Kick-off: tracked robot that also flies

We are a start-up, and our first customers are rescue teams who must look into damaged buildings before anyone enters. They need a small tracked robot that drives most of the way and, on ducted rotors, hops over what it cannot climb. A stabilised camera is its only payload. The first ten go to users this season, then 50 a year.

**Size and mass.** Ready to run, with antennas up, it must fit a vehicle locker of 380 mm wide, 360 long and 370 high. Aim for 1.5 kg.

**On the ground.** At least 0.8 m/s, slopes of 30°, and 70 mm clear under the body. Hitting a kerb at full speed must not throw a track.

**In the air.** Hover for 0.07 h, a little over four minutes, on about 500 W, with a fifth of the charge left. Sustained thrust must be at least 1.5 times the weight. It must survive flat landings at 1.5 m/s.

**Camera.** Views 135° to each side, 25° down and 80° up, with a level horizon when the robot leans 35°.

**Given parts.** Users already charge six-cell, 22.2 V packs. Our radio partner supplies a 25 mm square radio with four M2 holes at 20 mm, and two 178 mm antennas with SMA plugs. The camera module is 19 mm square.

**Surroundings and safety.** Dust, rubble and splashes, but no immersion. A bystander must be able to stop everything without reaching towards a rotor, and a standing robot must be safe to carry. Users change packs by hand and tracks with a simple key.

**Money.** Parts and workshop time should stay under 4,000 euros a robot, and all tooling together under 5,000 euros. Processes and suppliers are open.

---

Flying decides the layout, so I start with the rotors. The locker allows 380 mm of width, and the tracks take some of it.

**Rotors between the tracks**

Four rotors with fixed pitch need no swashplates. I could fold them out beyond the tracks, but that adds hinges, latches and flexing power leads to a machine that is already short of mass. Fixed ducts between the tracks must then fit. Two 178 mm propellers abreast, with tip gaps and 0.8 mm walls, take 364 mm. Two 16 mm tracks make that 396, which is too wide. With 152 mm propellers the width would do, but with a 42 mm gap for the track motors they take 354 of the 360 mm length, and the larger hull adds mass. I choose 127 mm propellers in 129.6 mm bores, at 76 mm to each side and 86 mm fore and aft.

My mass sum does not reach 1.5 kg. The pods come to 0.69 kg, frame and shells 0.37, battery 0.32, rotors 0.14, gimbal 0.10, boards and antennas 0.13, and cables the rest: about 1.8 kg. I size everything for that.

Each rotor lifts 17.7/4 = 4.4 N. Ideal power is 4.4^1.5/√(2 × 1.2 × 0.0127) = 53 W. At an assumed 43.5% overall efficiency that is 122 W, so four rotors and the electronics take about 500 W. A 22.2 V, 2 Ah pack holds 44.4 Wh, and four fifths of it lasts 0.071 h. With 102 mm propellers the rotors would need about 610 W and the time would be missed.

At a 60 A limit each rotor gets about 330 W after the electronics' share, and thrust grows to 4.4 × (330/122)^(2/3) = 8.5 N, or 1.9 times the weight in all. Direct-drive 2207 motors, rated at 0.1 N m, need about half of that in hover.

The motors stand on a 3 mm phenolic laminate deck with 13 mm wide arms. At 8.5 N and 65 mm of lever, a plain arm (taking 9 GPa) would tilt 0.07 rad. That moves the blade tips, 25 mm above the deck, by 1.7 mm, and the tip gap is only 1.3. So a 6 mm high rib is bonded on edge into each arm. Where it has full height, the section is about eleven times as stiff.

**Track pods with the motor on top**

A drive motor at a ground wheel would hang under the ducts and spoil the 70 mm clearance. The gap between the front and rear bores is 42 mm at its narrowest, so a 25 mm gearmotor fits there at 160 mm height. This gives a five-cornered track: a driven pulley at the apex, two shoulder idlers and two corner idlers, with eight teeth in mesh.

On a 30° slope the tracks need 17.7 × 0.5 = 8.9 N, plus about 1.5 N of rolling drag. That is 5.2 N each, or 0.20 N m at the 38.2 mm pitch radius. The gearmotor gives 0.35 N m at 250 rpm, and 240 mm a turn makes 1 m/s. Belt pull and drive put about 17 N on the overhung pulley. Two 6700 bearings in an aluminium sleeve take it, the outer one with 46 N, so the gearbox carries only torque.

Hinged links would mean many pins and a mould for the link. I take one rubber belt with aramid cord and a nylon facing, compression moulded; its mould is the one tool I accept. Horns on every second tooth run in grooves of all the wheels and hold the belt in skid turns.

A 20 N spring sets about 14 N of belt tension. A kerb, for which I allow 300 N, would push such a spring back and free the belt. An M4 jack screw inside the spring is therefore run up to the slider after tensioning.

The pod is a sandwich: a 14.4 mm nylon lattice between laminate plates of 0.8 and 0.6 mm, 15.8 in all, just inside the 16 mm belt. Wheels are acetal, each idler on two sealed 683 bearings. Axles are captive between the plates.

**Landing on the tracks**

Separate legs would add mass, so the pods land. Two 8 x 1 tubes of aluminium 7075 join them to the hull, which weighs 1.1 kg without pods. At 1.5 m/s it brings 1.24 J. Shared by four tube ends, each bent over 126 mm from clamp to track centre, this gives about 96 N an end and 350 MPa; 7075 yields near 500. Clamps and four aluminium posts lead the load into the deck. The pin screws also clamp the ducts' thin floor to the pods, so the shells take a share too.

**Shells without moulds**

Fifteen nylon shapes, from duct carrier to camera shell, would each need an injection mould. The tooling limit doesn't allow that at 50 a year. They are printed from nylon powder, with threaded inserts and mostly 0.8 mm walls in the hull. One duct carrier serves both sides, turned round. Flat plates are routed, foam seals are laser-cut, and most metal parts are turned or milled. Fits that matter lie in metal or acetal, or use a knurl or a bonded sleeve.

**Camera**

A head with only pan and tilt can't level the horizon on a side slope, so there are three axes. Direct-drive motors with hollow shafts avoid backlash and let the 1 mm coaxial looms run inside. If 55 g hangs 5 mm off the roll axis, it needs 2.7 mN m; the motor gives 5.5. Pan, with 70 g at 10 mm on a 30° slope, needs 3.4 of 9 mN m. Stop pins catch pan and tilt 5° past their ranges. The head hangs on four silicone isolators.

These sit in a mast, printed in one piece with the canopy, which puts the tilt axis 282 mm high. Without it the axis would be only 20 mm above the tops of the tracks, which are 202 mm high and would hide what lies more than about 7 to 10° down to the sides. With the tracks' outer edges 165 mm away, 25° takes 165 × tan 25° = 77 mm, and the axis has 80. The mast adds about 10 g, and its walls reach under the roof to stiffen it.

**Power, stopping and leads**

The pack goes in from below on its own door, held by two thumb screws. Its plus lead passes an arming plug on the nose; drawn, the plug isolates the robot. A red button in the nose's front face makes the pack's protection board cut every drive. A collar reaches 1.4 mm past the button's cap, so a finger presses it and a post doesn't.

The flight controller has its own regulators, so a fault in the ground drive's supply does not end a flight. Rotor leads are tied to the arms and enter through foam grommets. All other leads lie under covers. Motors, propellers, battery, radio, sensors, bearings and all boards but the ground control board are bought.

**Assembly and service**

Pods are built first. The ducts go on the deck, then antenna block, nose, posts, rotor motors, upper deck and tubes. The pods slide on and are pinned; boards, covers and gimbal follow, propellers and arming plug last. With nuts pressed into the pod frame, the outer plate, apex screw and jack screw all come undone with one 3 mm key, so a belt is changed on the robot.

**Check against the brief**

- Size: met, 344 x 323 x 331 mm over screw heads, with the tensioner fully forward. The 178 mm antennas needn't fold.
- Mass: missed, about 1.8 kg against 1.5. The long pods are the main cause. I see no cheap way to save 0.3 kg, so I ask the buyer: may the robot weigh 1.8 kg, plus what the changes below add, and take more than 500 W in hover?
- Speed: met by rating, 1 m/s. Slope: torque is met; grip is to be tested. Tipping isn't shown: with 178 mm of track on the ground, a centre of mass midway must lie below 89/tan 30° = 154 mm, and its place has to be worked out.
- Clearance: met, 95 mm under the belly and 78 under the pod housings. Only nut heads, 3.3 mm proud of the pods, sit lower.
- Kerb: to be tested. The slider's thin nylon cheeks rely on the plates beside them.
- Hover time, power and thrust: 0.071 h, 500 W and 1.9 by calculation at 1.8 kg and with open ducts, to be tested. The changes below take power past 500 W, as 100 g alone adds 4 × 122 × ((1.9/1.8)^1.5 − 1) = 41 W, so all three must be calculated again. Sustained thrust of 1.5 times the weight alone takes about 41 A; whether plugs, leads and pack stand that heat isn't shown and must be worked out too.
- Landing: the tubes stay below yield by calculation if both tracks touch together; to be tested. The ducts' thin floor, pinned to the pods, is a weak spot, as the tubes give about 4.5 mm at the pins, and a one-sided landing is worse. The floor's load has to be calculated before release, and its joint changed if it can't follow.
- Camera: the angles are met one at a time, ±150° pan, 30° down to 90° up, ±40° roll. Combined with a 35° lean they are missed: 25° down can then need 25 + 35 = 60° of tilt, and 80° up 115°. The tilt's range must grow, with its stops and leads. At 60° down the robot itself blocks the view, so I ask the buyer whether less will do when it leans. The line of sight 25° down is met by calculation: to the sides the tracks hide what lies more than about 26° down, obliquely the ducts' rims what lies more than about 33°, and straight ahead the arming plug's ring stands about 43° down. At 25° to the side, the lower half of the picture still shows the robot itself. The mast costs some steadiness and stands close to the front ducts' mouths, so the picture, the thrust and the landings are to be tested with it.
- Given parts: met; pack voltage, radio, antennas and camera module all have their places. Packs that users already own lack the door and the stop input and don't fit, so I ask the buyer whether new ones will do.
- Splashes and dust: to be tested. Covers have foam seals, but the rotor motors are open and the spine has air inlets.
- Stop and isolation: isolation is met by the arming plug. The stop is missed on the ground, as only the ducts' walls part the button from the blade tips, some 40 mm away, and a hand that goes for it goes towards the rotors. Missed in flight, where a bystander can't reach the button and only the remote stops the rotors. Bystanders need a hand-held radio stop of their own; how it brings down a flying robot without dropping it on someone has to be worked out and tested. The ducts have no grilles, which saves thrust and mass but leaves the blades open above and below. Grilles that keep fingers out must close both ends; they use up the hover time's 1% reserve, so the pack has to be sized again.
- Service: met, thumb screws for the pack and one key for the track.
- Volume and cost: not costed. Printed shells, shared shapes, routed plates and a single belt mould serve both limits, but parts, workshop time and tooling have to be priced before release, and delivery times checked for the first ten this season.

The model that follows has no grilles, no radio stop, no wider tilt and no larger pack yet. I hold back its release until the grilles, the radio stop, the wider tilt and a pack sized to carry them are in and tested, the open tests, calculations and costing above are passed, and the buyer has agreed to the mass, the power, the new packs and the view when leaning.

design.py (build123d, millimetres) builds the pieces and their assembly, and ends with product, the parts list, where each made piece names the folder of its shop programs. Its other words: bodies: what moves as one, the first standing still; joins: how the copies of a body hold; joints: a tree, each at 0 in the pose drawn; stops: copies that meet at the end of a range; couples: gears, screws, belts and cables; rolls: how it runs on the floor; springs: their two ends; cables: drawn only; order: each copy with the way it comes from, and how far; show: about six seconds of the product at work; along: threaded on before the wire is fixed; yearly: how many are made in a year; spec: the ratings, loads, sizes and flows of such a product; drives: what moves each axis; tools: tool points with their payload; balances: it walks, flies, swims or balances; tolerances: datums, sizes and fits that matter, by piece. Part 1 of 4:

FILE: design.py
"""Tracked ground-aerial hybrid robot: two track pods, four ducted rotors and a three-axis camera gimbal."""

import functools
import math

from build123d import *


# Track pod. Its pieces lie in a frame with X forward, Y up and Z across the pod.
POD_X = 160
POD_W = 16
INNER_T, OUTER_T = 0.8, 0.6  # The plates; the pulley's discs are as thick as the inner one
POD_FACE = POD_W / 2
CORE_FACE = POD_FACE - INNER_T
OUTER_FACE = CORE_FACE + OUTER_T
PULLEY_FACE = OUTER_FACE - INNER_T
APEX = (0, 160)
DISC_R = 36.5
NOTCH_R = 38
NOTCH_TIP = (51, 163.5, 8)
WAIST = (174, 13, -60)
ARCH_TOP, ARCH_R = 25.5, 150
PLATE_GAP = 1
POST_UPPER, POST_HOUSING, POST_WAIST, POST_ARCH = (105, 124), (35, 110), (118, 58), (54, 29)
POST_KEEL, POST_CROWN = (0, 85), (0, 36)
NUT_HEAD_D, NUT_HEAD_H, NUT_RIM, NUT_DOME_R, BARREL_D, BARREL_L = 14, 3.3, 0.8, 6, 7, 12
NUT_THREAD, NUT_HEX, NUT_HEX_DEPTH = 8.5, 5, 2.5
BARREL_HOLE = BARREL_D + 0.3
KNURL_HOLE, KNURL_L = BARREL_D - 0.1, 9
BOSS_D, RIB_T, CHEEK_T, STRUT_W, LEG_W, WHEEL_GAP, RIB_WINDOW = 9.6, 1, 1.8, 5.5, 6.5, 2, (30, 9)

# Track: HTD 5M teeth and a row of guide horns inside, cross lugs outside.
TRACK_PITCH, PITCH_LINE, TOOTH_H, TOOTH_R, TOOTH_ROOT_R, TOOTH_W = 5, 0.57, 2.05, 1.5, 0.43, 12
HORN_H, HORN_ROOT, HORN_TIP = 3, (2.8, 3), (1.6, 1.4)  # Height over the teeth; sections along and across the belt
HORN_WAY_W, HORN_WAY_DEPTH, HORN_WAY_LEAD = 3.15, HORN_H + 0.5, 0.5  # The groove for the horns in every wheel
CORD_T, CORD_W, CORD_KEYS, CORD_KEY_D = 0.64, 10, 10, 2.5
FACING_T = PITCH_LINE - CORD_T / 2
BAND_T, LUG_H, LUG_ROOT, LUG_TIP, LUG_BEVEL, LUGS = 1.4, 3.2, 2.8, 2, 2.5, 92
PULLEY_TEETH, GROOVE_D, PULLEY_TIP_R, PULLEY_RIM, PULLEY_HUB_R = 48, 3.3, 0.5, 34, 7.5
PULLEY_R = PULLEY_TEETH * TRACK_PITCH / (2 * math.pi) - PITCH_LINE
GROOVE_CIRCLE_R = PULLEY_R - TOOTH_H + TOOTH_R
SHOULDER_R, CORNER_R = 28, 22
SHOULDER = (125.5, 95.5)
CORNER = (89, LUG_H + BAND_T + TOOTH_H + CORNER_R)
PULLEY_SPOKES, IDLER_SPOKES = (5, 1.4, 3.2), (10, 1.2, 1.6)  # Count, thickness, corner radius
IDLER_W, IDLER_RIM_T = 9.6, 2.3
IDLER_BEARING = (3, 7, 3)  # 683-2RS: bore, outside, width
IDLER_SHOULDER_D, IDLER_SEAT_D, IDLER_PLAY = 6, IDLER_BEARING[1] - 0.06, 0.25
AXLE_D, AXLE_L, AXLE_HOLE, AXLE_PAD_D = 2.97, 14, 3.2, 4.5

# Tensioner at the front shoulder
TENSION_TRAVEL = 2.5
SLIDER_H, SLIDER_PLAY, SLIDER_BRIDGE, SLIDER_LUG = 10, 0.25, (-40, -30), (-37, 3, 2)
SPRING_D, SPRING_WIRE, SPRING_COILS, SPRING_FREE, SPRING_FITTED, SPRING_SEAT = 8, 0.9, 8, 30, 20, -36
GUIDE_BACK, GUIDE_FRONT, GUIDE_T = SPRING_SEAT - SPRING_FITTED, -31.5, 1.6
JACK_D, JACK_L, JACK_NUT, JACK_NUT_PLAY, JACK_WALL = 4, 30, (7, 3.2), 0.3, 2.2  # The nut: across flats, high
JACK_NUT_BACK = GUIDE_BACK - GUIDE_T - JACK_NUT_PLAY - JACK_NUT[1]

# Track drive, along Z of the pod
DRIVE_BEARING, DRIVE_SEAT_D = (10, 15, 4), 14.99  # 6700-2RS
SPACER_T, BEARING_GAP = 1.2, 2.4
SLEEVE_SHOULDER_L = BEARING_GAP - 0.2  # Shorter than the spacer, so that the apex screw clamps the inner rings only
OUTER_BEARING_Z = -OUTER_FACE - SPACER_T - DRIVE_BEARING[2]
DRIVE_BEARING_Z = OUTER_BEARING_Z - BEARING_GAP - DRIVE_BEARING[2]
TOWER_FACE = -21
SLEEVE_D, SLEEVE_COLLAR, SLEEVE_SHOULDER_D, GLUE_GAP = 17.5, (19.5, 1), 13.8, 0.2
SHAFT_D, SHAFT_FLAT, COLLAR_D, COLLAR_T, SHAFT_END, SHAFT_THREAD = 9.99, 4, 11.5, 1.1, OUTER_FACE - 0.35, 10
SHAFT_HOLE, FLAT_END, EDGE = 10.1, -PULLEY_FACE - 0.4, 0.4
MOTOR_SHAFT_D, MOTOR_FLAT, MOTOR_SHAFT_L, MOTOR_PILOT = 4, 1.5, 12, (7, 2.5)
COUPLING_END = -11
GEARMOTOR_D, GEARMOTOR_L, GEARMOTOR_SCREWS = 25, 64, 17  # 25 mm gearmotor face: two M3 at 17
MOUNT_T, MOUNT_R, MOUNT_EAR, MOUNT_EAR_R, MOUNT_WEB, SPIGOT_BORE = 3, 13, 18, 4.5, 1.2, 12.5
MOUNT_FACE = TOWER_FACE - MOUNT_T

# Pod housing
HOUSING_LOW, HOUSING_HIGH, HOUSING_T, HOUSING_WALL = (26, 78), (70, 124), 5, 1
TOWER_HALF, TOWER_RIDGE, TOWER_KNEE, TOWER_SHOULDER, TOWER_TOP = 24, 13, 134, 168, (12, 176)
HOUSING_RIB_T, BACK_SKIN, DISC_RELIEF = 1.4, (102, 145), 0.6
TUBE_D, TUBE_WALL, TUBE_Y, TUBE_Z, TUBE_END, TUBE_PIN_X = 8, 1, 13, 142, 147, 134.5
SOCKET_D, SOCKET_BORE, SOCKET_X, PIN_POST_D, PIN_POST_TOP, TUBE_PIN_HOLE = 11.4, TUBE_D + 0.2, 125, 7, 150.5, 3.1

# Rotors
ROTOR_X, ROTOR_Y = 76, 86
PROP_D, TIP_GAP, PROP_PITCH, PROP_HUB = 127, 1.3, 89, (13, 7)
BORE_R = PROP_D / 2 + TIP_GAP
ROTOR_MOTOR_D, ROTOR_MOTOR_H, ROTOR_BASE_H, ROTOR_STATOR = 28, 17.5, 3.5, (22, 7)
ROTOR_BOLT_CIRCLE, ROTOR_SHAFT_HOLE = 16, 8  # The 16 x 16 base of a 22xx motor: four M3, with 16 between opposite holes
BLADE = [(4, 7, 3.4), (15, 12, 3.6), (30, 15, 4.8), (45, 14, 6.3), (58, 10, 7.6), (63.4, 4, 8)]  # radius, chord, height

# Body
WALL = 0.8
DECK_Z, DECK_T = 104, 3
KEEL_Z = DECK_Z + DECK_T
DUCT_Z, TOP_Z = 124.5, 152.5
KEEL_X, SIDE_X, BLOCK_X, FLOOR_X = 42, 148.3, 25.5, 34
DUCT_END, END_FLAT, FACET_ANGLE = 158.7, 20.5, 28
FLANGE_W, FLANGE_T, TROUGH_Y, TROUGH_X, BLOCK_Y = 3, 1.4, 26, 100, 122
DUCT_WEBS, DUCT_DRAINS, DRAIN_D = (-100, -78, -55, -20, 20), (-120, -107, -95, -83, -72, -62, -48, -28), 4.4  # Angles round a rear rotor
SPINE_ARCH = [(120, KEEL_Z), (107, 120), (62, 120), (45, KEEL_Z)]
FLOOR_SCREW = (7.6, 82)
CARRIER_SCREWS = [(37.5, 10), (31, 139)]
CANOPY_SCREW, SHOULDER_SCREW, LID_BOSS_D, LID_BOSS_H, LID_SEAT = (15, 51), (120, 23), 7, 6, 1.6
BOSS_WEB, GUSSET_T, GUSSET = 5.5, 2, (3, 22)  # The gusset under a canopy boss: depth, height
ROOF_SCREW, ROOF_LUG_D, ROOF_LUG_H, ROOF_LUG_Z = (21.6, 131), 6.4, 9, TOP_Z - 3.1
BAY_X, BAY_Z, STACK = 63, 130.5, 30.5  # flight boards: 30.5 square, M3
HATCH_HALF, HATCH_GAP, HATCH_SEAT, PILLAR_D, BAY_BOSS_H = 19.1, 0.4, 1.2, 7.6, 5.1
BAY_VENTS, BAY_VENT_W, BAY_VENT_Z = (62, 67, 72), 2, (139, 147)
ARM_ANGLE, ARM_W, ARM_NOTCH = 235, 13, (58, 77)  # Places on an arm are measured from its motor
RIB_H, RIB_RUN, RIB_END_H, RIB_TABS, TAB_L, TAB_ROOT_R = 6, (15, 34, 68, 75), 2, (28, 60), 6, 1.6
LEAD_D, LEAD_ASIDE, TIE_AT, TIE_W, TIE_T = 4, 3.7, 42, 2.5, 0.8
PLUG_WAY, ARM_WALL, ARM_WALL_H = (6.8, 13), 2.4, 16  # An MR30 plug, 5.4 x 10.8, passes on edge beside each rib
PLUG_WAY_ASIDE = (DECK_T + PLUG_WAY[0]) / 2
GROMMET_T, GROMMET_OVER, GROMMET_HOLE, GROMMET_HOLE_D, GROMMET_SLIT = 3, 0.6, (4.3, 4.4), 4.6, 0.3  # Its hole: aside, up
BLOCK_SCREW_Y, NOSE_SCREW_Y = -128, 138
BLOCK_BOSS_D, BLOCK_RIB_X, BLOCK_RIB_FRONT = 10, 16, -126
ANTENNA_X, ANTENNA_Y, ANTENNA_D, ANTENNA_L, PADDLE_T, ANTENNA_TURN = 10, -134.5, 13, 178, 6, 45
ANTENNA_SEAMS, PADDLE_ROOT = (10, 27), 47
SMA_D, SMA_PITCH, SMA_HOLE, SMA_SEAT, SMA_FLOOR = 6.35, 0.706, 6.6, TOP_Z - 2.2, 2.4  # SMA socket, 1/4-36
RADIO_Y, RADIO_Z, RADIO_SIZE, RADIO_HOLES = -139, 128.5, 25, 20  # 20 square, M2
XT60_BODY, XT60_SCREWS, XT60_POLES, XT60_PIN_D = (16, 8.4), 25, 7.2, 3.5  # XT60 panel plug and socket
XT60_NOSE, XT60_REACH, XT60_LEAD = (14, 6.4), 9.5, 0.6
ARMING_Y, ARMING_Z, ARMING_STEP, PULL_RING = 140, 145, (17.1, 131), (26, 20, 4)  # ring: outside, inside, thickness
NOSE_Y, STOP_Z, STOP_PANEL = 154.5, 125.5, (19, 2)  # The stop button's panel: across, thick
STOP_GUARD = (21.5, 18.5)  # The collar round the stop button: outside, inside
STOP_D, STOP_PITCH, STOP_L, STOP_BEZEL, STOP_CAP, STOP_TRAVEL, STOP_NUT = 12, 0.75, 14, (17.5, 1.8), (11, 1), 1.2, (14, 2)  # The cap: across, proud of the bezel
BATTERY, BATTERY_Z, BATTERY_PLAY = (52, 84, 38.5), 97, 0.6
BATTERY_SOCKET_Y, BATTERY_STEP = 30, 3.8
GUIDE_AT, GUIDE_Z, GUIDE_PLAY, GUIDE_LEAD, GUIDE_RIB_T = (21.5, 38.4), (115, 122, 131), 0.3, 2, 1.2  # The pack's guides
BELLY_Z, BELLY_BOX, BELLY_STRIP, BELLY_EDGE, STRIP_EAR_Y, GASKET_T, BELLY_RIM = 95, (32, 46), (10.5, 101), 2.5, 107, 1.3, 3
BELLY_T, BELLY_WALL, BELLY_SEAT, GASKET_FREE, BELLY_GAP = 1, 1.2, 100, 2, 0.6
SENSOR_SCREW_Y, TAIL_SCREW_Y = 59.5, 64  # They differ, so that neither cover fits in the other's place
THUMB_X, THUMB_SEAT, THUMB_HEAD, THUMB_L, RETAINER = 37.5, 99.5, (9.5, 4.2), 10, (5.6, 0.5)
FLOW_Y, FLOW_SIZE, FLOW_WINDOW, FLOW_LEAD, FLOW_HOLE = 78, (13, 26, 6.7), (18, 8), (5, 53.5), 5
UPPER_DECK_Z, UPPER_DECK_T = 136.5, 1.5
STANDOFF_D, CLAMP_X, STANDOFF_Y, SHORT_STANDOFF = 5, 31, 48, 8.5
CLAMP_W, CLAMP_Y, CLAMP_GAP, CLAMP_BRIDGE, CLAMP_SCREW_Y, CLAMP_SEAT = 6, 25, 0.15, (4.2, 6.4), 21, 4
BOARD_SCREW_Y, CLAMP_EAR_T = 28, 4
BOARD_Z, BOARD_T, MODULE_T, BOARD_SIZE, BOARD_CORNER, FLIGHT_Y = 149.5, 1, 1.6, (88, 64), (12, 10), -12
INLET_Y, TRACK_PLUG_Y, FLIGHT_PLUG, GNSS_Y = 9.5, -9.5, (28, 4), -62
ARM_X = 61
SEAM_GAP, SEAM_LAP, SEAL_FREE, SEAL_FITTED, SEAL_W = 0.3, 4, 1.5, 1, 3  # The lap of canopy and shoulder cover

# Corners of the faceted covers, right half
BLOCK_CORNERS = [(12.5, -154.5, 141), (21, -148, TOP_Z), (BLOCK_X - 0.2, -142.5, TOP_Z), (BLOCK_X - 0.2, -143.5, 116), (17, -140, KEEL_Z), (BLOCK_X - 0.2, -138, KEEL_Z), (BLOCK_X - 0.2, -BLOCK_Y, KEEL_Z), (BLOCK_X - 0.2, -BLOCK_Y, TOP_Z)]
NOSE_CORNERS = [(12.5, NOSE_Y, 141), (12.5, NOSE_Y, 114), (21, 150, TOP_Z), (BLOCK_X - 0.2, 142.5, TOP_Z), (17, 146, KEEL_Z), (BLOCK_X - 0.2, 142.5, KEEL_Z), (BLOCK_X - 0.2, BLOCK_Y, KEEL_Z), (BLOCK_X - 0.2, BLOCK_Y, TOP_Z)]
ARM_SECTION = [(20, TOP_Z), (19, 167), (6, 171)]
CANOPY_CORNERS = [
    (23, -BLOCK_Y, TOP_Z), (10, -BLOCK_Y, 154), (11, -88, 163), (5, -36, 175.5), (27, -42, 171.5), (50, -28, 169.5),
    (13, 10, 180.5), (34, 27, 178), (13, 44, 180.5), (27, 52, 173), (11, 88, 165), (10, BLOCK_Y, 154), (23, BLOCK_Y, TOP_Z),
    (52, -50, TOP_Z), (52, 50, TOP_Z), *[(ARM_X, way * y, z) for y, z in ARM_SECTION for way in (1, -1)],
]
MAST_CORNERS = [(22.5, 10, 240.5), (22.5, 44.5, 240.5), (25.5, -6, 169), (25.5, 44.5, 169)]  # The gimbal's mast, whose foot lies under the canopy's roof
SHOULDER_END = POD_X - POD_FACE - 0.6
SHOULDER_CORNERS = [
    *[(ARM_X + SEAM_GAP, y, z) for y, z in ARM_SECTION], (100, 6, 179), (109, 22, 177), (128, 32, 169.5), (135, 18, 181), (128, 29, TOP_Z),
    (SHOULDER_END, 28, TOP_Z), (SHOULDER_END, 31, 170.5), (SHOULDER_END, 27, 180), (SHOULDER_END, 8, 182),
]

# Gimbal
PAN_Y, PAN_Z, TILT_Y, TILT_Z = 27, 246, 35, 282
BARREL_R, CAP_D, CAP_T, CAP_BOSS, CAP_SEAT, CAP_ROOM_D = 11, 18.5, 1.4, (16, 0.4), 0.8, 17.5
CAP_BORE, CAP_HOLLOW, MOTOR_SEAT_D, MOTOR_ROOM_D, BOLT_HOLE, PIN_ROOM_D = CAP_D + 0.1, (15, 1), 16.2, 16.8, 2.2, 6.1
BASE_D, BASE_TOP, BASE_FLANGE_Z, BASE_NECK_D = 28.5, 245.3, 241.5, 19.5
NECK_HOLE, NECK_SEAL_D = BASE_NECK_D + 2, 25.5
ARM_HALF, HUB_H, HEAD_BACK, HEAD_FRONT, ARM_KNEE, ARM_HEEL, ARM_INSTEP = 8.3, 9.5, -7, 2.5, (265.5, 263.5), 4.3, 7.5
YOKE_BACK, YOKE_T, YOKE_H, YOKE_FLAT, YOKE_SIDE, YOKE_BEND, YOKE_INNER = 3, 7.4, 17.4, 18.3, 32.4, 18.6, 24.5
GIMBAL_MOTOR_D, GIMBAL_MOTOR_L, PAN_MOTOR_L, GIMBAL_STATOR_D, MOTOR_END_T = 16, 9, 11.5, 13.4, 2.3
GIMBAL_BOLTS_R, GIMBAL_BORE, GIMBAL_PILOT, WEB_T = 5, 4.5, (6, 0.9), 1
PAN_MOTOR_Z, ROLL_MOTOR_Y = 236, -3.1
CHANNEL_W, CHANNEL_NECK, CHANNEL_FLOOR, COVER_T, COVER_LAP, PILOT_SEAT = 5.2, 4.2, 1.2, 0.5, 0.9, GIMBAL_PILOT[0] + 0.03
CAMERA_HALF, CAMERA_H, CAMERA_L, CAMERA_R, CAMERA_WALL = YOKE_INNER - GIMBAL_MOTOR_L, 33, 34, 5, WEB_T
CAMERA_EDGE = 4
INSIDE_R = 3.2  # The arms' inside corners
MODULE, MODULE_BACK, LENS_D, LENS_END = (19, 14), -4, 14, 19
CAMERA_SCREW, CAMERA_BOSS_D, REGISTER_L, PRINTED_PLAY = (-11, 10.5), 6.4, 1.5, 0.2
TILT_BEARING, TILT_SEAT_D, TILT_LIP, TILT_PIN_HOLE = (3, 7, 3), 6.99, 0.8, 3.6  # 683
TILT_PIN_L, TILT_PIN_END, TILT_PIN_FLOOR = 14, 31, 17
PAN_RANGE, ROLL_RANGE, TILT_RANGE, OVERRUN = (-150, 150), (-40, 40), (-30, 90), 5
STOP_PIN, STOP_HOLE, PAN_STOP_R, TILT_STOP_R = (2, 6), 1.98, 10.8, 6.3
STOP_GROOVE_W, STOP_GROOVE_DEPTH, TILT_BOSS_D, TILT_LUG = 2.4, 2.5, 10, (15, 3)
DAMPER_Z, DAMPER_T, ISOLATOR_AT, ISOLATOR = 230, 1.5, (15, 10), (6.5, 4, 3, 5)  # isolator: outside, waist, bore, height
ISOLATOR_Z = DAMPER_Z + DAMPER_T / 2 - ISOLATOR[3] / 2

# Holes
CLEAR = {2: 2.4, 2.5: 2.9, 3: 3.4, 4: 4.5, 5: 5.5}
PITCH = {2: 0.4, 2.5: 0.45, 3: 0.5, 4: 0.7, 5: 0.8}
INSERT_L = {2: 3, 2.5: 4, 3: 4, 5: 6}
SINK_D, CLINCH_D, LEAD_IN = 6.9, 4.2, 0.3

MIN_Z = (Align.CENTER, Align.CENTER, Align.MIN)
FLIP = Rot(180, 0, 0)
ALONG_Y = Plane((0, 0, 0), (-1, 0, 0), (0, 1, 0))  # It looks forward.
SIDES = (1, -1)


def mirrored(*points, axis=0):
    """The points and their mirror images; one on the mirror plane stands once."""
    return [tuple(v * way if k == axis else v for k, v in enumerate(p)) for p in points for way in (SIDES if p[axis] else (1,))]


def four(x, y):
    return [(x, y), (-x, y), (-x, -y), (x, -y)]


def polar(radius, angle):
    return radius * math.cos(math.radians(angle)), radius * math.sin(math.radians(angle))


ROTORS = four(ROTOR_X, ROTOR_Y)
PLATE_POSTS = mirrored(POST_UPPER, POST_WAIST, POST_ARCH, POST_CROWN)
HOUSING_POSTS = mirrored(POST_HOUSING)
POSTS = [*PLATE_POSTS, *HOUSING_POSTS, POST_KEEL]
IDLERS = mirrored(SHOULDER, CORNER)
GIMBAL_BOLTS = [polar(GIMBAL_BOLTS_R, angle) for angle in (90, 210, 330)]
BOARD_HOLES, CLAMP_SCREWS = four(CLAMP_X, BOARD_SCREW_Y), four(CLAMP_X, CLAMP_SCREW_Y)
STANDOFFS = [*CLAMP_SCREWS, (0, STANDOFF_Y), (0, -STANDOFF_Y)]
DECK_SCREWS = [p for spot in CARRIER_SCREWS for p in four(*spot)]
BELLY_SCREWS = [(0, SENSOR_SCREW_Y), (0, STRIP_EAR_Y), (0, -TAIL_SCREW_Y), (0, -STRIP_EAR_Y)]
THUMB_SCREWS = mirrored((THUMB_X, 0))
BELLY_NUTS = BELLY_SCREWS + THUMB_SCREWS
ROTOR_HOLES = four(*polar(ROTOR_BOLT_CIRCLE / 2, 45))
MOTOR_SCREWS = [(x + u, y + v) for x, y in ROTORS for u, v in ROTOR_HOLES]
STACK_HOLES = four(STACK / 2, STACK / 2)
FLIGHT_HOLES = [(x, y + FLIGHT_Y) for x, y in STACK_HOLES]
BAY_HOLES = [(BAY_X + x, y) for x, y in STACK_HOLES]
XT60_HOLES = mirrored((XT60_SCREWS / 2, 0))
ARMS = [Pos(*spot) * Rot(0, 0, angle) for spot, angle in zip(ROTORS, (ARM_ANGLE, 180 - ARM_ANGLE, ARM_ANGLE - 180, -ARM_ANGLE))]


def on_arm(along, aside=0):
    """A place on the front right arm, from its motor inward and aside toward the spine."""
    return tuple((ARMS[0] * Pos(along, -aside)).position)[:2]


def contour(circles):
    """The face inside a string laid anticlockwise round circles (x, y, radius); a negative radius is a hollow."""
    runs = []
    for (x0, y0, r0), (x1, y1, r1) in zip(circles, circles[1:] + circles[:1]):
        normal = math.atan2(y1 - y0, x1 - x0) - math.acos((r0 - r1) / math.hypot(x1 - x0, y1 - y0))
        runs.append(normal)
    edges = []
    on = lambda c, angle: (c[0] + c[2] * math.cos(angle), c[1] + c[2] * math.sin(angle))
    for k, circle in enumerate(circles):
        way = math.copysign(1, circle[2])
        sweep = way * (way * (runs[k] - runs[k - 1]) % math.tau)
        edges.append(Edge.make_three_point_arc(on(circle, runs[k - 1]), on(circle, runs[k - 1] + sweep / 2), on(circle, runs[k])))
        edges.append(Edge.make_line(on(circle, runs[k]), on(circles[(k + 1) % len(circles)], runs[k])))
    return Face(Wire(edges))


def bar(a, b, width):
    """A round-ended strip from a to b."""
    return contour([(*a, width / 2), (*b, width / 2)])


def outline(half):
    """A polygon from its right half, given from the bottom up."""
    return Face(Wire.make_polygon([*half, *[(-x, y) for x, y in reversed(half) if x]]))


def rod(d, low, high, at=(0, 0), plane=Plane.XY):
    return Solid.make_cylinder(d / 2, abs(high - low), Plane(plane.from_local_coords((*at, min(low, high))), plane.x_dir, plane.z_dir))


def rods(d, low, high, spots, plane=Plane.XY):
    return [rod(d, low, high, at, plane) for at in spots]


def ring(outside, bore, low, high):
    with BuildPart() as part:
        add(rod(outside, low, high))
        add(rod(bore, low, high), mode=Mode.SUBTRACT)
    return part.part


def slab(face, low, high, plane=Plane.XY):
    return Solid.extrude(plane.offset(low).location * face, plane.z_dir * (high - low))


def brick(xs, ys, zs):
    return Solid.make_box(*(abs(b - a) for a, b in (xs, ys, zs)), Plane(tuple(map(min, (xs, ys, zs)))))


def turned(profile):
    """A solid of revolution about Z through (radius, z) points."""
    return Solid.revolve(Face(Wire.make_polygon([(r, 0, z) for r, z in profile])), 360, Axis.Z)


def bore(d, mouth, floor, at=(0, 0), plane=Plane.XY):
    """A hole with a lead-in at its mouth."""
    lead = math.copysign(LEAD_IN, floor - mouth)
    return plane.location * Pos(*at) * turned([(0, mouth), (d / 2 + LEAD_IN, mouth), (d / 2, mouth + lead), (d / 2, floor), (0, floor)])


def hexagon(across, low, high):
    return slab(Face(Wire.make_polygon([polar(across / math.sqrt(3), 60 * k) for k in range(6)])), low, high)


def faceted(corners, wall=0, open_to=()):
    """The convex body through the corners or, with a wall, the room inside it, which is open toward the given ways."""
    with BuildPart() as body:
        ConvexPolyhedron(corners)
    room = body.part.solid()
    for face in body.part.faces() if wall else []:
        if not any(face.normal_at().dot(Vector(way)) > 0.999 for way in open_to):
            room = room.split(Plane(face.center(), z_dir=face.normal_at()).offset(-wall), Keep.BOTTOM)
    return room


def insert_hole(size, mouth, way, spots, plane=Plane.XY, spare=1):
    """Holes for heat-set inserts, from the mouth along way, with spare depth for the screw's tip."""
    return rods(size + 1, mouth, mouth + way * (INSERT_L[size] + spare), spots, plane)


# ---------------------------------------------------------------- Track pods

def track_circles(more=0):
    """The wheels at the belt's inner face, anticlockwise from the apex."""
    (sx, sy), (cx, cy) = SHOULDER, CORNER
    shoulder, corner = SHOULDER_R + TOOTH_H + more, CORNER_R + TOOTH_H + more
    return [(*APEX, PULLEY_R + more), (-sx, sy, shoulder), (-cx, cy, corner), (cx, cy, corner), (sx, sy, shoulder)]


def plate_outline():
    """The shoulders stay clear of the belt when the tensioner has given its whole travel."""
    corner, (sx, sy, shoulder) = track_circles(-PLATE_GAP)[3:]
    half = [corner, WAIST, (sx - TENSION_TRAVEL, sy, shoulder), NOTCH_TIP]
    return contour([(0, ARCH_TOP - ARCH_R, -ARCH_R), *half, (*APEX, -NOTCH_R), *[(-x, y, r) for x, y, r in reversed(half)]])


def pod_plate(holes, thickness):
    with BuildPart() as plate:
        with BuildSketch():
            add(plate_outline())
            for d, spots in holes.items():
                with Locations(*spots):
                    Circle(d / 2, mode=Mode.SUBTRACT)
        extrude(amount=thickness)
    return plate.part


OUTER_HOLES = {CLEAR[5]: POSTS}
INNER_HOLES = {CLEAR[5]: [POST_KEEL], BARREL_HOLE: PLATE_POSTS + HOUSING_POSTS}


def make_outer_plate():
    return pod_plate(OUTER_HOLES, OUTER_T)


def make_inner_plate():
    return pod_plate(INNER_HOLES, INNER_T)


def loop(more=0):
    """What the belt's inner face encloses, or a layer so much further out."""
    return contour(track_circles(more))


@functools.cache
def stations(count):
    """Evenly spaced places along the pitch line from the top of the apex, X along the belt and Y outward."""
    line = loop(PITCH_LINE).outer_wire()
    start = line.param_at_point((0, APEX[1] + PULLEY_R + PITCH_LINE, 0))
    places = []
    for k in range(count):
        along = (start + k / count) % 1
        point, way = line.position_at(along), line.tangent_at(along)
        if (point - Vector(*POST_KEEL)).cross(way).Z > 0:
            way = -way
        places.append(Location(point, (0, 0, math.degrees(math.atan2(way.Y, way.X)))) * Pos(0, -PITCH_LINE))
    return places


def tooth_section(skin):
    """An HTD 5M tooth with its root radii, hanging from the belt's inner face, less a skin."""
    centre, root, hollow = Vector(0, TOOTH_R - TOOTH_H), TOOTH_R + TOOTH_ROOT_R, TOOTH_ROOT_R + skin
    foot = math.sqrt(root**2 - (centre.Y + TOOTH_ROOT_R) ** 2)
    flank = centre + (Vector(foot, -TOOTH_ROOT_R) - centre) * (TOOTH_R - skin) / root
    with BuildSketch() as tooth:
        with BuildLine():
            Polyline((-foot, skin), (-foot, BAND_T), (foot, BAND_T), (foot, skin))
            RadiusArc((foot, skin), flank, -hollow)
            ThreePointArc(flank, (0, skin - TOOTH_H), (-flank.X, flank.Y))
            RadiusArc((-flank.X, flank.Y), (-foot, skin), -hollow)
        make_face()
    return tooth.face()


TRACK_TEETH = round(loop(PITCH_LINE).outer_wire().length / TRACK_PITCH)


@functools.cache
def toothed(skin):
    """The room inside the belt's teeth."""
    with BuildSketch() as room:
        add(loop(skin))
        with Locations(*stations(TRACK_TEETH)):
            add(tooth_section(skin), mode=Mode.SUBTRACT)
    return room.face()


def studs(root, tip, places):
    """Tapered blocks on the belt. Root and tip are each a section along and across the belt, and its height over the inner face."""
    stud = faceted([(x, y, z) for (long, wide), y in (root, tip) for x, z in four(long / 2, wide / 2)])
    return [place * stud for place in places]


def horns():
    return studs((HORN_ROOT, TOOTH_R - TOOTH_H), (HORN_TIP, -TOOTH_H - HORN_H), stations(TRACK_TEETH)[::2])


def make_track_cord():
    """Aramid cord, wound over the facing on the pitch line, carries the belt's pull."""
    with BuildPart() as cord:
        with BuildSketch():
            add(loop(FACING_T + CORD_T))
            add(loop(FACING_T), mode=Mode.SUBTRACT)
        extrude(amount=CORD_W / 2, both=True)
        add([place * rod(CORD_KEY_D, -BAND_T, BAND_T, plane=Plane.XZ) for place in stations(CORD_KEYS)], mode=Mode.SUBTRACT)
    return cord.part


def make_track_facing():
    """Nylon fabric over the teeth, punched for the horns. In the mould it lies on the mandrel and holds the cord on the pitch line"""
    with BuildPart() as facing:
        with BuildSketch(Plane.XY.offset(-TOOTH_W / 2)):
            add(toothed(FACING_T))
            add(toothed(0), mode=Mode.SUBTRACT)
        extrude(amount=TOOTH_W)
        add(horns(), mode=Mode.SUBTRACT)
    return facing.part


def belt(skin=0, plies=()):
    """The whole belt, or its rubber alone: less the facing's skin and the plies."""
    lugs = studs(((LUG_ROOT, POD_W), BAND_T - 0.4), ((LUG_TIP, POD_W - 2 * LUG_BEVEL), BAND_T + LUG_H), stations(LUGS))
    with BuildPart() as band:
        add(slab(loop(BAND_T), -POD_FACE, POD_FACE))
        add([*plies, *[slab(loop(), way * TOOTH_W / 2, way * POD_FACE) for way in SIDES]], mode=Mode.SUBTRACT)
        add(slab(toothed(skin), -TOOTH_W / 2, TOOTH_W / 2), mode=Mode.SUBTRACT)
        add(horns() + lugs)
    return band.part


def make_track():
    """Rubber and facing cover the cord all round. A horn on every second tooth runs in the wheels' grooves.
    The belt is cured in the shape in which it is fitted; on a straight run its 14 N of tension pulls those bends flat to 0.2"""
    return belt(FACING_T, [make_track_cord()])


def slider_room():
    """The slot that guides the slider, and the windows that stop its lugs."""
    half, (lug_x, lug_w, lug_h) = SLIDER_H / 2 + SLIDER_PLAY, SLIDER_LUG
    with BuildSketch() as room:
        with Locations((GUIDE_BACK, 0)):
            Rectangle(-2 * GUIDE_BACK, 2 * half, align=(Align.MIN, Align.CENTER))
        with Locations((lug_x, 0)):
            Rectangle(lug_w + 2 * TENSION_TRAVEL, 2 * (half + lug_h))
    return Pos(*SHOULDER) * room.face()


def rib_windows(a, b):
    """A row of slots through the rib between two posts."""
    (pitch, high), run = RIB_WINDOW, Vector(b) - Vector(a)
    free = run.length - BOSS_D - 2
    count = round(free / pitch)
    with BuildPart() as slots:
        with BuildSketch(Plane((Vector(a) + Vector(b)) / 2, run, run.cross(Vector(0, 0, 1)))):
            with GridLocations(free / count, 1, count, 1):
                SlotOverall(free / count - 3, high)
        extrude(amount=RIB_T, both=True)
    return slots.part


def arch_band(low, high):
    """A strip along the arch, between two heights over the plates' edge."""
    with BuildSketch() as band:
        with Locations((0, ARCH_TOP - ARCH_R)):
            Circle(ARCH_R + high)
            Circle(ARCH_R + low, mode=Mode.SUBTRACT)
        Rectangle(2 * POST_ARCH[0] + BOSS_D, 2 * ARCH_TOP + BOSS_D, align=(Align.CENTER, Align.MIN), mode=Mode.INTERSECT)
    return band.face()


def make_pod_frame():
    """The lattice between the plates: it spaces them and carries the axles"""
    (sx, sy), rail = SHOULDER, SLIDER_H / 2 + SLIDER_PLAY + GUIDE_T
    back = lambda p: (-p[0], p[1])
    fixed, guide_posts = IDLERS[1:], ((1, POST_UPPER), (-1, POST_WAIST))
    ribs = [(POST_UPPER, POST_HOUSING), (POST_HOUSING, POST_KEEL), (POST_KEEL, POST_WAIST)]
    ribs += [*[(back(a), back(b)) for a, b in ribs], (POST_KEEL, POST_CROWN), (POST_HOUSING, back(POST_HOUSING))]
    legs = [(CORNER, POST_WAIST), (CORNER, POST_ARCH), (back(CORNER), back(POST_WAIST)), (back(CORNER), back(POST_ARCH))]
    guide_x, skid, trough = sx + SLIDER_LUG[0], 0.2, HORN_WAY_W / 2 + HORN_WAY_LEAD
    nut_x, nut_half = sx + JACK_NUT_BACK, (JACK_NUT[0] + JACK_NUT_PLAY) / 2
    with BuildSketch() as web:
        for a, b in ribs:
            add(bar(a, b, RIB_T))
        # Ties take a bump from the jack screw's nut and from the guide to the posts
        for way, post in guide_posts:
            add(bar((sx + GUIDE_BACK - GUIDE_T / 2, sy + way * (rail - GUIDE_T / 2)), post, RIB_T))
        add(bar((guide_x, sy + rail + SLIDER_LUG[2] - GUIDE_T / 2), POST_UPPER, RIB_T))
        # Outside a corner wheel, a web joins the two cheeks of each leg
        for wheel, post in legs:
            add(bar(tuple(Vector(wheel) + (Vector(post) - Vector(wheel)).normalized() * (CORNER_R + WHEEL_GAP))[:2], post, RIB_T))
        add(arch_band(skid, skid + RIB_T))
        for x, y in mirrored(POST_ARCH, POST_CROWN):
            add(bar((x, y), (x, ARCH_TOP - ARCH_R + math.sqrt((ARCH_R + 0.9) ** 2 - x * x)), RIB_T))
        with Locations(*POSTS):
            Circle(BOSS_D / 2)
        with Locations((sx + GUIDE_BACK - GUIDE_T, sy)):
            Rectangle(GUIDE_FRONT - GUIDE_BACK + GUIDE_T, 2 * rail, align=(Align.MIN, Align.CENTER))
        with Locations((guide_x, sy)):
            Rectangle(2 * (GUIDE_FRONT - SLIDER_LUG[0]), 2 * (rail + SLIDER_LUG[2]))
        with Locations((nut_x - JACK_WALL, sy)):
            Rectangle(GUIDE_BACK - JACK_NUT_BACK + JACK_WALL, 2 * (nut_half + GUIDE_T), align=(Align.MIN, Align.CENTER))
        with Locations((nut_x, sy)):
            Rectangle(JACK_NUT[1] + JACK_NUT_PLAY, 2 * nut_half, align=(Align.MIN, Align.CENTER), mode=Mode.SUBTRACT)
    with BuildSketch() as cheek:
        for wheel, post in legs:
            add(bar(wheel, post, LEG_W))
        with Locations(*fixed):
            Circle(BOSS_D / 2)
        for way, post in guide_posts:
            add(bar(back(SHOULDER), back(post), STRUT_W))
            add(bar((sx + GUIDE_FRONT - 2, sy + way * rail), (sx + 5, sy + way * rail), STRUT_W))
            add(bar((sx, sy + way * rail), post, STRUT_W))
    with BuildPart() as frame:
        extrude(web.sketch, amount=CORE_FACE, both=True)
        add([rib_windows(a, b) for a, b in ribs], mode=Mode.SUBTRACT)
        for way in SIDES:
            add([slab(face, way * (CORE_FACE - CHEEK_T), way * CORE_FACE) for face in cheek.faces()])
            add(rods(AXLE_PAD_D, way * (IDLER_W / 2 + IDLER_PLAY), way * CORE_FACE, fixed))
        add([slab(slider_room(), -POD_FACE, POD_FACE), rod(CLEAR[JACK_D], nut_x - JACK_WALL, sx + GUIDE_BACK, (sy, 0), Plane.YZ)], mode=Mode.SUBTRACT)
        # When a stone lifts the belt, its teeth slide on the arch's wall and its horns in a trough
        add(slab(arch_band(skid, skid + HORN_WAY_DEPTH + WALL), -trough - WALL, trough + WALL))
        add(slab(arch_band(0, skid + HORN_WAY_DEPTH), -trough, trough), mode=Mode.SUBTRACT)
        add([bore(KNURL_HOLE, way * CORE_FACE, 0, post) for post in PLATE_POSTS + HOUSING_POSTS for way in SIDES], mode=Mode.SUBTRACT)
        add([rod(CLEAR[5], -POD_FACE, POD_FACE, POST_KEEL), *rods(AXLE_HOLE, -POD_FACE, POD_FACE, fixed)], mode=Mode.SUBTRACT)
    return frame.part


def make_tension_slider():
    """A fork that carries the front shoulder idler. Its spring sets the belt's tension; the jack screw inside the spring is then run up to it, so that no bump pushes it back"""
    (rear, front), (lug_x, lug_w, lug_h), half = SLIDER_BRIDGE, SLIDER_LUG, CORE_FACE - SLIDER_PLAY
    with BuildPart() as slider:
        with BuildSketch():
            with Locations((rear, 0)):
                Rectangle(-rear, SLIDER_H, align=(Align.MIN, Align.CENTER))
            Circle(SLIDER_H / 2)
            with Locations((lug_x, 0)):
                Rectangle(lug_w, SLIDER_H + 2 * lug_h)
        extrude(amount=half, both=True)
        add(brick((front, SLIDER_H), (-SLIDER_H, SLIDER_H), (CHEEK_T - CORE_FACE, CORE_FACE - CHEEK_T)), mode=Mode.SUBTRACT)
        add([rod(AXLE_PAD_D, way * (IDLER_W / 2 + IDLER_PLAY), way * half) for way in SIDES])
        add([rod(AXLE_HOLE, -POD_FACE, POD_FACE), rod(SPRING_D + 0.4, rear, SPRING_SEAT, plane=Plane.YZ)], mode=Mode.SUBTRACT)
    return slider.part


def make_tension_spring():
    with BuildPart() as spring:
        Cylinder(SPRING_D / 2, SPRING_FITTED, align=MIN_Z)
        Hole(SPRING_D / 2 - SPRING_WIRE)
    return spring.part


def windows(spokes, rim, hub=0):
    """The openings between a wheel's spokes. Without a hub's radius, their rounded inner ends leave the hub."""
    count, thick, corner = spokes
    with BuildSketch() as sketch:
        Circle(rim)
        Circle(hub or thick, mode=Mode.SUBTRACT)
        with PolarLocations(0, count):
            Rectangle(2 * rim, thick, align=(Align.MIN, Align.CENTER), mode=Mode.SUBTRACT)
        fillet(sketch.vertices(), corner)
    return sketch.sketch


def idler_windows(radius):
    return windows(IDLER_SPOKES, radius - IDLER_RIM_T)


def idler(radius):
    """A spoked wheel with a 683 bearing on each side, and two rims between which the horns run"""
    half, seat, floor, lead = IDLER_W / 2, IDLER_SEAT_D / 2, IDLER_W / 2 - IDLER_BEARING[2], LEAD_IN
    side = [(IDLER_SHOULDER_D / 2, floor), (seat, floor), (seat, half - lead), (seat + lead, half), (radius - lead, half), (radius, half - lead)]
    side += [(radius, HORN_WAY_W / 2 + HORN_WAY_LEAD), (radius - HORN_WAY_LEAD, HORN_WAY_W / 2), (radius - HORN_WAY_DEPTH, HORN_WAY_W / 2)]
    with BuildPart() as wheel:
        add(turned(side + [(r, -z) for r, z in reversed(side)]))
        extrude(idler_windows(radius), amount=IDLER_W, both=True, mode=Mode.SUBTRACT)
    return wheel.part


def make_shoulder_idler():
    return idler(SHOULDER_R)


def make_corner_idler():
    return idler(CORNER_R)


def make_axle():
    """It lies in the holes of two cheeks, captive between the plates"""
    with BuildPart() as axle:
        Cylinder(AXLE_D / 2, AXLE_L)
        chamfer(axle.edges().filter_by(GeomType.CIRCLE), LEAD_IN)
    return axle.part


def make_barrel_nut():
    """Its knurled barrel is pressed into the pod frame, so that the outer plate comes off with one key."""
    with BuildPart() as nut:
        with BuildSketch(Plane.XZ):
            with BuildLine():
                Polyline((NUT_HEAD_D / 2, NUT_RIM), (NUT_HEAD_D / 2, 0), (BARREL_D / 2, 0), (BARREL_D / 2, EDGE - BARREL_L), (BARREL_D / 2 - EDGE, -BARREL_L), (0, -BARREL_L), (0, NUT_HEAD_H), (BARREL_D / 2, NUT_HEAD_H))
                RadiusArc((BARREL_D / 2, NUT_HEAD_H), (NUT_HEAD_D / 2, NUT_RIM), NUT_DOME_R)
            make_face()
        revolve(axis=Axis.Z)
        add([rod(5, -BARREL_L, NUT_THREAD - BARREL_L), rod(5 - PITCH[5], -BARREL_L, NUT_HEAD_H)], mode=Mode.SUBTRACT)
        add(hexagon(NUT_HEX, NUT_HEAD_H - NUT_HEX_DEPTH, NUT_HEAD_H), mode=Mode.SUBTRACT)
    return nut.part


def d_section(d, flat):
    with BuildSketch() as section:
        Circle(d / 2)
        with Locations((flat, 0)):
            Rectangle(d, d, align=(Align.MIN, Align.CENTER), mode=Mode.SUBTRACT)
    return section.face()


PULLEY_BORE = (SHAFT_D + 0.04, SHAFT_FLAT + 0.03)
COUPLING_BORE = (MOTOR_SHAFT_D + 0.05, MOTOR_FLAT + 0.03)


def pulley_windows():
    return windows(PULLEY_SPOKES, PULLEY_RIM, PULLEY_HUB_R)


def pulley_teeth():
    with BuildSketch() as teeth:
        Circle(PULLEY_R)
        with PolarLocations(GROOVE_CIRCLE_R, PULLEY_TEETH):
            Circle(GROOVE_D / 2, mode=Mode.SUBTRACT)
        lips = [v for v in teeth.vertices() if abs(Vector(v).length - PULLEY_R) < 0.001]
        fillet(lips, PULLEY_TIP_R)
    return teeth.face()


HORN_WAY_R = PULLEY_R - TOOTH_H - HORN_WAY_DEPTH


def make_pulley():
    """HTD 5M, 48 teeth with rounded tips, grooved for the horns"""
    with BuildPart() as pulley:
        with BuildSketch():
            add(pulley_teeth())
            add(pulley_windows(), mode=Mode.SUBTRACT)
            add(d_section(*PULLEY_BORE), mode=Mode.SUBTRACT)
        extrude(amount=PULLEY_FACE, both=True)
        add(ring(2 * NOTCH_R, 2 * HORN_WAY_R, -HORN_WAY_W / 2, HORN_WAY_W / 2), mode=Mode.SUBTRACT)
    return pulley.part


def make_pulley_disc():
    with BuildPart() as disc:
        Cylinder(DISC_R, INNER_T, align=MIN_Z)
        Hole(SHAFT_HOLE / 2)
    return disc.part


def make_drive_shaft():
    """It takes the gearmotor's D-shaft, runs in two 6700 bearings and drives the pulley by its flat"""
    r, rear = SHAFT_D / 2, DRIVE_BEARING_Z - COLLAR_T
    with BuildPart() as shaft:
        add(turned([(0, rear), (COLLAR_D / 2, rear), (COLLAR_D / 2, DRIVE_BEARING_Z), (r, DRIVE_BEARING_Z), (r, SHAFT_END - LEAD_IN), (r - LEAD_IN, SHAFT_END), (0, SHAFT_END)]))
        add(brick((SHAFT_FLAT, SHAFT_D), (-r, r), (FLAT_END, SHAFT_END)), mode=Mode.SUBTRACT)
        add([slab(d_section(*COUPLING_BORE), rear, COUPLING_END), rod(5 - PITCH[5], COUPLING_END, SHAFT_END), rod(5, SHAFT_END - SHAFT_THREAD, SHAFT_END)], mode=Mode.SUBTRACT)
    return shaft.part


def make_shaft_spacer():
    return ring(COLLAR_D, SHAFT_HOLE, 0, SPACER_T)


def make_bearing_spacer():
    return ring(COLLAR_D, SHAFT_HOLE, 0, BEARING_GAP)


SLEEVE_END = OUTER_BEARING_Z + DRIVE_BEARING[2]

def make_bearing_sleeve():
    """It is bonded into the pod housing. The shoulder between its two bearings holds the drive shaft both ways, with end play"""
    r, seat, shoulder, (collar_d, collar_t), inner = SLEEVE_D / 2, DRIVE_SEAT_D / 2, SLEEVE_SHOULDER_D / 2, SLEEVE_COLLAR, OUTER_BEARING_Z - SLEEVE_SHOULDER_L
    with BuildPart() as sleeve:
        add(turned([
            (seat + LEAD_IN, TOWER_FACE), (collar_d / 2, TOWER_FACE), (collar_d / 2, TOWER_FACE + collar_t), (r, TOWER_FACE + collar_t), (r, SLEEVE_END - LEAD_IN), (r - LEAD_IN, SLEEVE_END),
            (seat + LEAD_IN, SLEEVE_END), (seat, SLEEVE_END - LEAD_IN), (seat, OUTER_BEARING_Z), (shoulder, OUTER_BEARING_Z), (shoulder, inner), (seat, inner), (seat, TOWER_FACE + LEAD_IN),
        ]))
    return sleeve.part


MOUNT_EARS = mirrored((MOUNT_EAR, 0))
MOUNT_SCREWS = mirrored((0, GEARMOTOR_SCREWS / 2), axis=1)
SPIGOT_D, SPIGOT_TOP, HEAD_ROOM_D, PILOT_HOLE = DRIVE_BEARING[1] - 0.05, DRIVE_BEARING_Z - MOUNT_FACE - 0.2, 6.5, MOTOR_PILOT[0] + 0.05


def mount_outline():
    return contour([(MOUNT_EAR, 0, MOUNT_EAR_R), (0, 0, MOUNT_R), (-MOUNT_EAR, 0, MOUNT_EAR_R), (0, 0, MOUNT_R)])


def make_motor_mount():
    """Its spigot centres the gearmotor in the bearing sleeve"""
    with BuildPart() as mount:
        extrude(mount_outline(), amount=MOUNT_T)
        add(rod(SPIGOT_D, MOUNT_T, SPIGOT_TOP))
        chamfer(mount.edges().sort_by(Axis.Z)[-1], LEAD_IN)
        add([rod(SPIGOT_BORE, MOUNT_T, SPIGOT_TOP), *rods(HEAD_ROOM_D, MOUNT_WEB, SPIGOT_TOP, MOUNT_SCREWS)], mode=Mode.SUBTRACT)
        add([bore(PILOT_HOLE, 0, MOUNT_T), *rods(CLEAR[3], 0, MOUNT_T, MOUNT_EARS + MOUNT_SCREWS)], mode=Mode.SUBTRACT)
    return mount.part


def make_pod_housing():
    """It bolts to the inner plate and carries the drive and the ends of the cross tubes, on to which the pin screws squeeze its sockets."""
    back, face, (low_x, low_y), (high_x, high_y) = -POD_FACE, -POD_FACE - HOUSING_T, HOUSING_LOW, HOUSING_HIGH
    neck = [(TOWER_HALF, high_y, back), (TOWER_HALF, high_y, face), (TOWER_RIDGE, high_y, TOWER_FACE)]
    shield = mirrored((low_x, low_y, back), (high_x, high_y, back), (low_x - 2, low_y + 3, face), (high_x - 6, high_y, face))
    keel = mirrored((12, low_y + 1, back), (12, low_y + 2, face), (5, low_y + 2, face - 4), *neck)
    tower = mirrored(*neck, (TOWER_HALF, TOWER_KNEE, TOWER_FACE), *[(x, y, z) for x, y in ((TOWER_HALF, TOWER_SHOULDER), TOWER_TOP) for z in (back, TOWER_FACE)])
    tubes, pin_z, mouth, upright = mirrored((TUBE_Y, TUBE_Z)), TUBE_PIN_X - POD_X, SOCKET_X - POD_X, Plane((0, 0, 0), (1, 0, 0), (0, 1, 0))
    pins, ears = mirrored((TUBE_Y, -pin_z)), [(x, APEX[1]) for x, _ in MOUNT_EARS]
    skin, foot, half = back - DISC_RELIEF, DUCT_Z + WALL + 0.3, HOUSING_RIB_T / 2
    wing, flank, eave = POST_HOUSING[0] + BOSS_D / 2, TOWER_HALF - HOUSING_WALL / 2, high_y - HOUSING_WALL / 2
    gusset = Face(Wire.make_polygon([(foot, TOWER_FACE + 0.5), (foot, pin_z), (TUBE_Z - TUBE_D / 2, mouth), (TUBE_Z, mouth), (TUBE_Z, TOWER_FACE + 0.5)]))
    with BuildPart() as housing:
        add([faceted(body) for body in (shield, keel, tower)])
        add([faceted(body, HOUSING_WALL, [(0, 0, 1), (0, way, 0)]) for body, way in ((shield, 0), (keel, 1), (tower, -1))], mode=Mode.SUBTRACT)
        # Two ribs of full depth and a back skin make one box of keel and tower, which runs out to both posts and is open at both ends
        for x, _ in tubes:
            rib = brick((x - half, x + half), (low_y + 8, APEX[1]), (TOWER_FACE, back))
            add([*[rib.intersect(faceted(body)).solid() for body in (keel, tower)], slab(gusset, x - half, x + half, Plane.YZ)])
        add(slab(outline([(TUBE_Y + half, BACK_SKIN[0]), (wing, POST_HOUSING[1]), (wing, eave), (flank, eave), (flank, BACK_SKIN[1])]), skin - HOUSING_WALL, skin))
        # Webs hold the bearings' boss square to the sockets against the belt's pull, and tie the keel's boss to the ribs
        for x, y in tubes:
            upper, lower = (slab(bar(*ends, HOUSING_RIB_T), TOWER_FACE, back) for ends in (((x, y), APEX), ((x, BACK_SKIN[0]), POST_KEEL)))
            add([upper, lower.intersect(faceted(keel)).solid()])
        # Bosses
        add(rods(BOSS_D + 2, face + 0.5, back, HOUSING_POSTS) + [rod(BOSS_D, back - 8, back, POST_KEEL)])
        add([rod(SLEEVE_D + 4, TOWER_FACE, back, APEX), *rods(7.5, TOWER_FACE, TOWER_FACE + 6, ears), *rods(SOCKET_D, mouth, back, tubes)])
        add(rods(PIN_POST_D, DUCT_Z + WALL, PIN_POST_TOP, pins, upright))
        add(rod(2 * NOTCH_R, skin, back, APEX), mode=Mode.SUBTRACT)
        add([rod(SLEEVE_D + 2 * GLUE_GAP, TOWER_FACE, back, APEX), rod(SLEEVE_COLLAR[0] + 2 * GLUE_GAP, TOWER_FACE, TOWER_FACE + SLEEVE_COLLAR[1], APEX)], mode=Mode.SUBTRACT)
        add([bore(SOCKET_BORE, mouth, TUBE_END - POD_X, spot) for spot in tubes] + rods(BARREL_HOLE, face, back, HOUSING_POSTS), mode=Mode.SUBTRACT)
        add(insert_hole(5, back, -1, [POST_KEEL]) + insert_hole(3, TOWER_FACE, 1, ears), mode=Mode.SUBTRACT)
        add(rods(3.2, DUCT_Z, PIN_POST_TOP, pins, upright) + rods(4, PIN_POST_TOP - INSERT_L[3], PIN_POST_TOP, pins, upright), mode=Mode.SUBTRACT)
    return housing.part


# ---------------------------------------------------------------- Body

def wall_point(x, z):
    """A point on the faceted rear wall of a duct."""
    return x, max(abs(x - ROTOR_X) - END_FLAT, 0) * math.tan(math.radians(FACET_ANGLE)) - DUCT_END, z


DUCT_FACETS = [
    (wall_point(ROTOR_X - END_FLAT, 146), wall_point(41, TOP_Z), wall_point(71.5, TOP_Z)),
    (wall_point(ROTOR_X + END_FLAT, 146), wall_point(80, TOP_Z), wall_point(112, TOP_Z)),
    (wall_point(ROTOR_X + END_FLAT, 135), wall_point(89, DUCT_Z), wall_point(110, DUCT_Z)),
    (wall_point(SIDE_X, 135), wall_point(128.5, TOP_Z), (145.5, -118, TOP_Z)),
    (wall_point(SIDE_X, 135), (145.5, -118, TOP_Z), (SIDE_X, -93, TOP_Z)),
    (wall_point(SIDE_X, 128), wall_point(135.5, DUCT_Z), (SIDE_X, -115, DUCT_Z)),
]
RIGHT_ROTORS = mirrored((ROTOR_X, ROTOR_Y), axis=1)


def carrier_body(wall=0):
    """The faceted block round a pair of ducts or, with a wall, the room inside it. The front duct mirrors the rear one"""
    plan = [wall_point(x, 0)[:2] for x in (0, ROTOR_X - END_FLAT, ROTOR_X + END_FLAT, SIDE_X)]
    with BuildPart() as body:
        with BuildSketch(Plane.XY.offset(KEEL_Z)):
            Polygon(*plan, *[(x, -y) for x, y in reversed(plan)], align=None)
            offset(amount=-wall, kind=Kind.INTERSECTION)
        extrude(amount=TOP_Z - wall - KEEL_Z)
        for facet in DUCT_FACETS:
            for way in SIDES:
                a, b, c = (Vector(x, way * y, z) for x, y, z in facet)
                normal = (b - a).cross(c - a).normalized()
                normal *= math.copysign(1, normal.dot(a - Vector(ROTOR_X, 0, DUCT_Z + 10)))
                split(bisect_by=Plane(a, z_dir=normal).offset(-wall), keep=Keep.BOTTOM)
    return body.part


def underside(lift=0):
    """All that lies under the ducts and the sloping keel."""
    profile = [(KEEL_X - lift / 4, KEEL_Z + lift), (ROTOR_X - lift / 4, DUCT_Z + lift), (POD_X, DUCT_Z + lift), (POD_X, BELLY_Z), (FLOOR_X, BELLY_Z), (FLOOR_X, KEEL_Z + lift)]
    return slab(Face(Wire.make_polygon(profile)), -POD_X, POD_X, Plane.XZ)


def spine_arch(grow=0):
    """The opening under the rear waist of the spine, grown by a wall."""
    (y0, z0), (y1, z1), (y2, z2), (y3, z3) = SPINE_ARCH
    profile = [(-y0 - 1.5 * grow, z0), (-y1 - 0.4 * grow, z1 + grow), (-y2 + 0.3 * grow, z2 + grow), (-y3 + 1.9 * grow, z3)]
    return slab(Face(Wire.make_polygon(profile)), -FLOOR_X, FLOOR_X, Plane.YZ)


def between_ducts(grow, clear, low, high):
    """The star-shaped room of the spine and shoulder, grown by a wall and kept clear of the bores."""
    half = [(-1, -POD_X), (BLOCK_X + grow, -POD_X), (BLOCK_X + grow, -BLOCK_Y + 5), (ROTOR_X, -ROTOR_Y), (TROUGH_X, -TROUGH_Y - grow), (POD_X, -TROUGH_Y - grow)]
    with BuildSketch() as plan:
        Polygon(*half, *[(x, -y) for x, y in reversed(half)], align=None)
        with Locations(*RIGHT_ROTORS):
            Circle(BORE_R + clear, mode=Mode.SUBTRACT)
    return slab(plan.faces().sort_by(SortBy.AREA)[-1], low, high)


def hatch_room(more, top):
    return brick((BAY_X - HATCH_HALF - more, BAY_X + HATCH_HALF + more), (-HATCH_HALF - more, HATCH_HALF + more), (KEEL_Z, top))


def pack_guides(way):
    """Two tapered ribs at a corner of the pack, which lead it on to its plug"""
    (x, y), (low, full, top), half = GUIDE_AT, GUIDE_Z, GUIDE_RIB_T / 2
    profile = lambda face, sign: Face(Wire.make_polygon([(sign * (face + GUIDE_PLAY + u), z) for u, z in ((GUIDE_LEAD, low), (0, full), (0, top), (10, top), (10, low))]))
    return [slab(profile(BATTERY[0] / 2, 1), -way * y - half, -way * y + half, Plane.XZ), slab(profile(BATTERY[1] / 2, way), x - half, x + half, Plane.YZ)]


DRAIN_R, SEAM_FOOT = (BORE_R + DUCT_END - ROTOR_Y) / 2, TUBE_Y + TUBE_D / 2 + 0.4


def from_duct(spot):
    """The frame of the nearest duct, with X toward a boss, and the boss's distance."""
    x, y = math.copysign(ROTOR_X, spot[0]), math.copysign(ROTOR_Y, spot[1])
    return Pos(x, y) * Rot(0, 0, math.degrees(math.atan2(spot[1] - y, spot[0] - x))), math.dist(spot, (x, y))


def duct_web(spot, low, high):
    """It joins a boss to the duct's wall over its whole height"""
    frame, reach = from_duct(spot)
    return frame * brick((BORE_R - 1, reach), (-BOSS_WEB / 2, BOSS_WEB / 2), (low, high))


def duct_gusset(spot, top):
    (deep, high), wall = GUSSET, BORE_R + WALL / 2
    return from_duct(spot)[0] * slab(Face(Wire.make_polygon([(wall, top - high), (BORE_R + WALL + deep, top), (wall, top)])), -GUSSET_T / 2, GUSSET_T / 2, Plane.XZ)
